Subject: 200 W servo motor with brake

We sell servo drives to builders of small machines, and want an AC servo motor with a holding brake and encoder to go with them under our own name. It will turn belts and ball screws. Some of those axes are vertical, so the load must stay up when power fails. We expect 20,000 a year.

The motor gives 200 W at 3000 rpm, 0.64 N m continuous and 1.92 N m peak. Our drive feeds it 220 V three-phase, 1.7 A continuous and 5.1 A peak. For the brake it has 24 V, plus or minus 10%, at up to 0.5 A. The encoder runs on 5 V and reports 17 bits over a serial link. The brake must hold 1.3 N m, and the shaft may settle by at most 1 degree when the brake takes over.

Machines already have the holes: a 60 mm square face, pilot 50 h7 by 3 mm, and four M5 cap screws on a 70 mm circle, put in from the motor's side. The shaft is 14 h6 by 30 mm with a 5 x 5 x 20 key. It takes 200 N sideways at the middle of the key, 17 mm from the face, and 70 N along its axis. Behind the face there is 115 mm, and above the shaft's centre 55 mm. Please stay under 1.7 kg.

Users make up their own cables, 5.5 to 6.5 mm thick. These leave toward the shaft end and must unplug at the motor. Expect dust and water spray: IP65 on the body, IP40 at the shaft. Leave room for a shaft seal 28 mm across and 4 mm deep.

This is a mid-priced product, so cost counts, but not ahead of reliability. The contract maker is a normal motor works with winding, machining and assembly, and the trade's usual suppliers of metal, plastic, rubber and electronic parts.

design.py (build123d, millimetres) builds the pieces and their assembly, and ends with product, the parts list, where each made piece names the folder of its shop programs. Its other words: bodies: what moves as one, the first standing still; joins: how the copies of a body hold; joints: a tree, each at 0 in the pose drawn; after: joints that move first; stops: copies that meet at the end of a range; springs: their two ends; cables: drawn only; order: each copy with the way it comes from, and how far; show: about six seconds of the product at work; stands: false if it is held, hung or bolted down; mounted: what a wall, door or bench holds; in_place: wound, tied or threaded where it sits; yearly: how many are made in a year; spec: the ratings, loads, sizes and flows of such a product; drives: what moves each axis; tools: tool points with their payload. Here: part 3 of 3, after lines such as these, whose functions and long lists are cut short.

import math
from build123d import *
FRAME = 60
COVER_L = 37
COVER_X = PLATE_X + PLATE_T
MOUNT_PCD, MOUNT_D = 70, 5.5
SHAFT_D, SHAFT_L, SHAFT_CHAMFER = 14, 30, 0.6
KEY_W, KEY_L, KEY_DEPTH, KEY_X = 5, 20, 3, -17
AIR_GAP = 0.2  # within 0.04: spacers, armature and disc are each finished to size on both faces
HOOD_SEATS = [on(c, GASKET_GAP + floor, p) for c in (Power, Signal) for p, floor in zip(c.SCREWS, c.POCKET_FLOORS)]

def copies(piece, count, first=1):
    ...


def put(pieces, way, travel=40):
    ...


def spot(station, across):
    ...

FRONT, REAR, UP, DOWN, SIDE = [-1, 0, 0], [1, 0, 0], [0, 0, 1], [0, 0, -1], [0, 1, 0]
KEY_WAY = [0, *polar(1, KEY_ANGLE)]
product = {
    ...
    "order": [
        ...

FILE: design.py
        # The six leads, with their pins crimped on, go up through the window and are held taut while the plate closes; then the pins are pushed into the socket.
        put("@plate", REAR, 50), put(copies("Plate screw", 4), REAR), put("Foot gasket-1", UP), put("@power socket", UP), put(copies("Power socket screw", 2), UP),
        put("Brake hub-1", REAR), put("Encoder base-1", REAR), put("Encoder hub-1", REAR), put("Hub screw-1", REAR),
        # While the shaft turns, the code disc is centred by its track under a microscope, to 0.003, and its glue is then cured by light.
        put("Code disc-1", REAR), put("@board", REAR), put(copies("Board washer", 3), REAR), put(copies("Board screw", 3), REAR),
        # The harness is plugged in while the cover is still off. Nothing is turned to the magnets: on the test stand their zero,
        # and the angle error against a reference encoder, are measured and written to the board's memory over its data line.
        put("Harness plug-1", SIDE), put("@cover", REAR, 50), put(copies("Lock washer", 4), REAR), put(copies("Cover screw", 4), REAR, 50),
        put("Power gasket-1", UP), put("@power hood", UP), put("Encoder gasket-2", UP), put("@encoder plug", UP), put("@encoder hood", UP),
        put(copies("Sealing washer", len(HOOD_SEATS)), UP),
        put([*copies("Power hood screw", 2), "Rear hood screw-1", *copies("Encoder hood screw", 2)], UP),
        put("Shaft key-1", KEY_WAY),
    ],
    "show": [{"move": {"brake": AIR_GAP}, "seconds": 0.4}, {"move": {"shaft": 1080}, "seconds": 2.4}, {"move": {"shaft": 540}, "seconds": 1.4},
             {"move": {"shaft": 720}, "seconds": 1.2}, {"move": {"brake": 0}, "seconds": 0.4}],
    "stands": False,
    "mounted": ["Front flange-1"],
    "spec": {
        "size": [SHAFT_L + COVER_X + COVER_L, FRAME, None], "mates": [["Front flange-1", f"PCD {MOUNT_PCD}"]],
        "grams": 1500,
        "volts": 220, "watts": 200, "ip": 40,  # IP65 on the body, IP40 at the shaft without the optional seal
        "loads": [{"on": "Shaft-1", "newtons": 200, "way": DOWN, "at": spot(KEY_X, (0, 0))}, {"on": "Shaft-1", "newtons": 70, "way": REAR, "at": spot(-SHAFT_L, (0, 0))},
                  {"joint": "shaft", "newton_metres": 1.92}],
    },
}
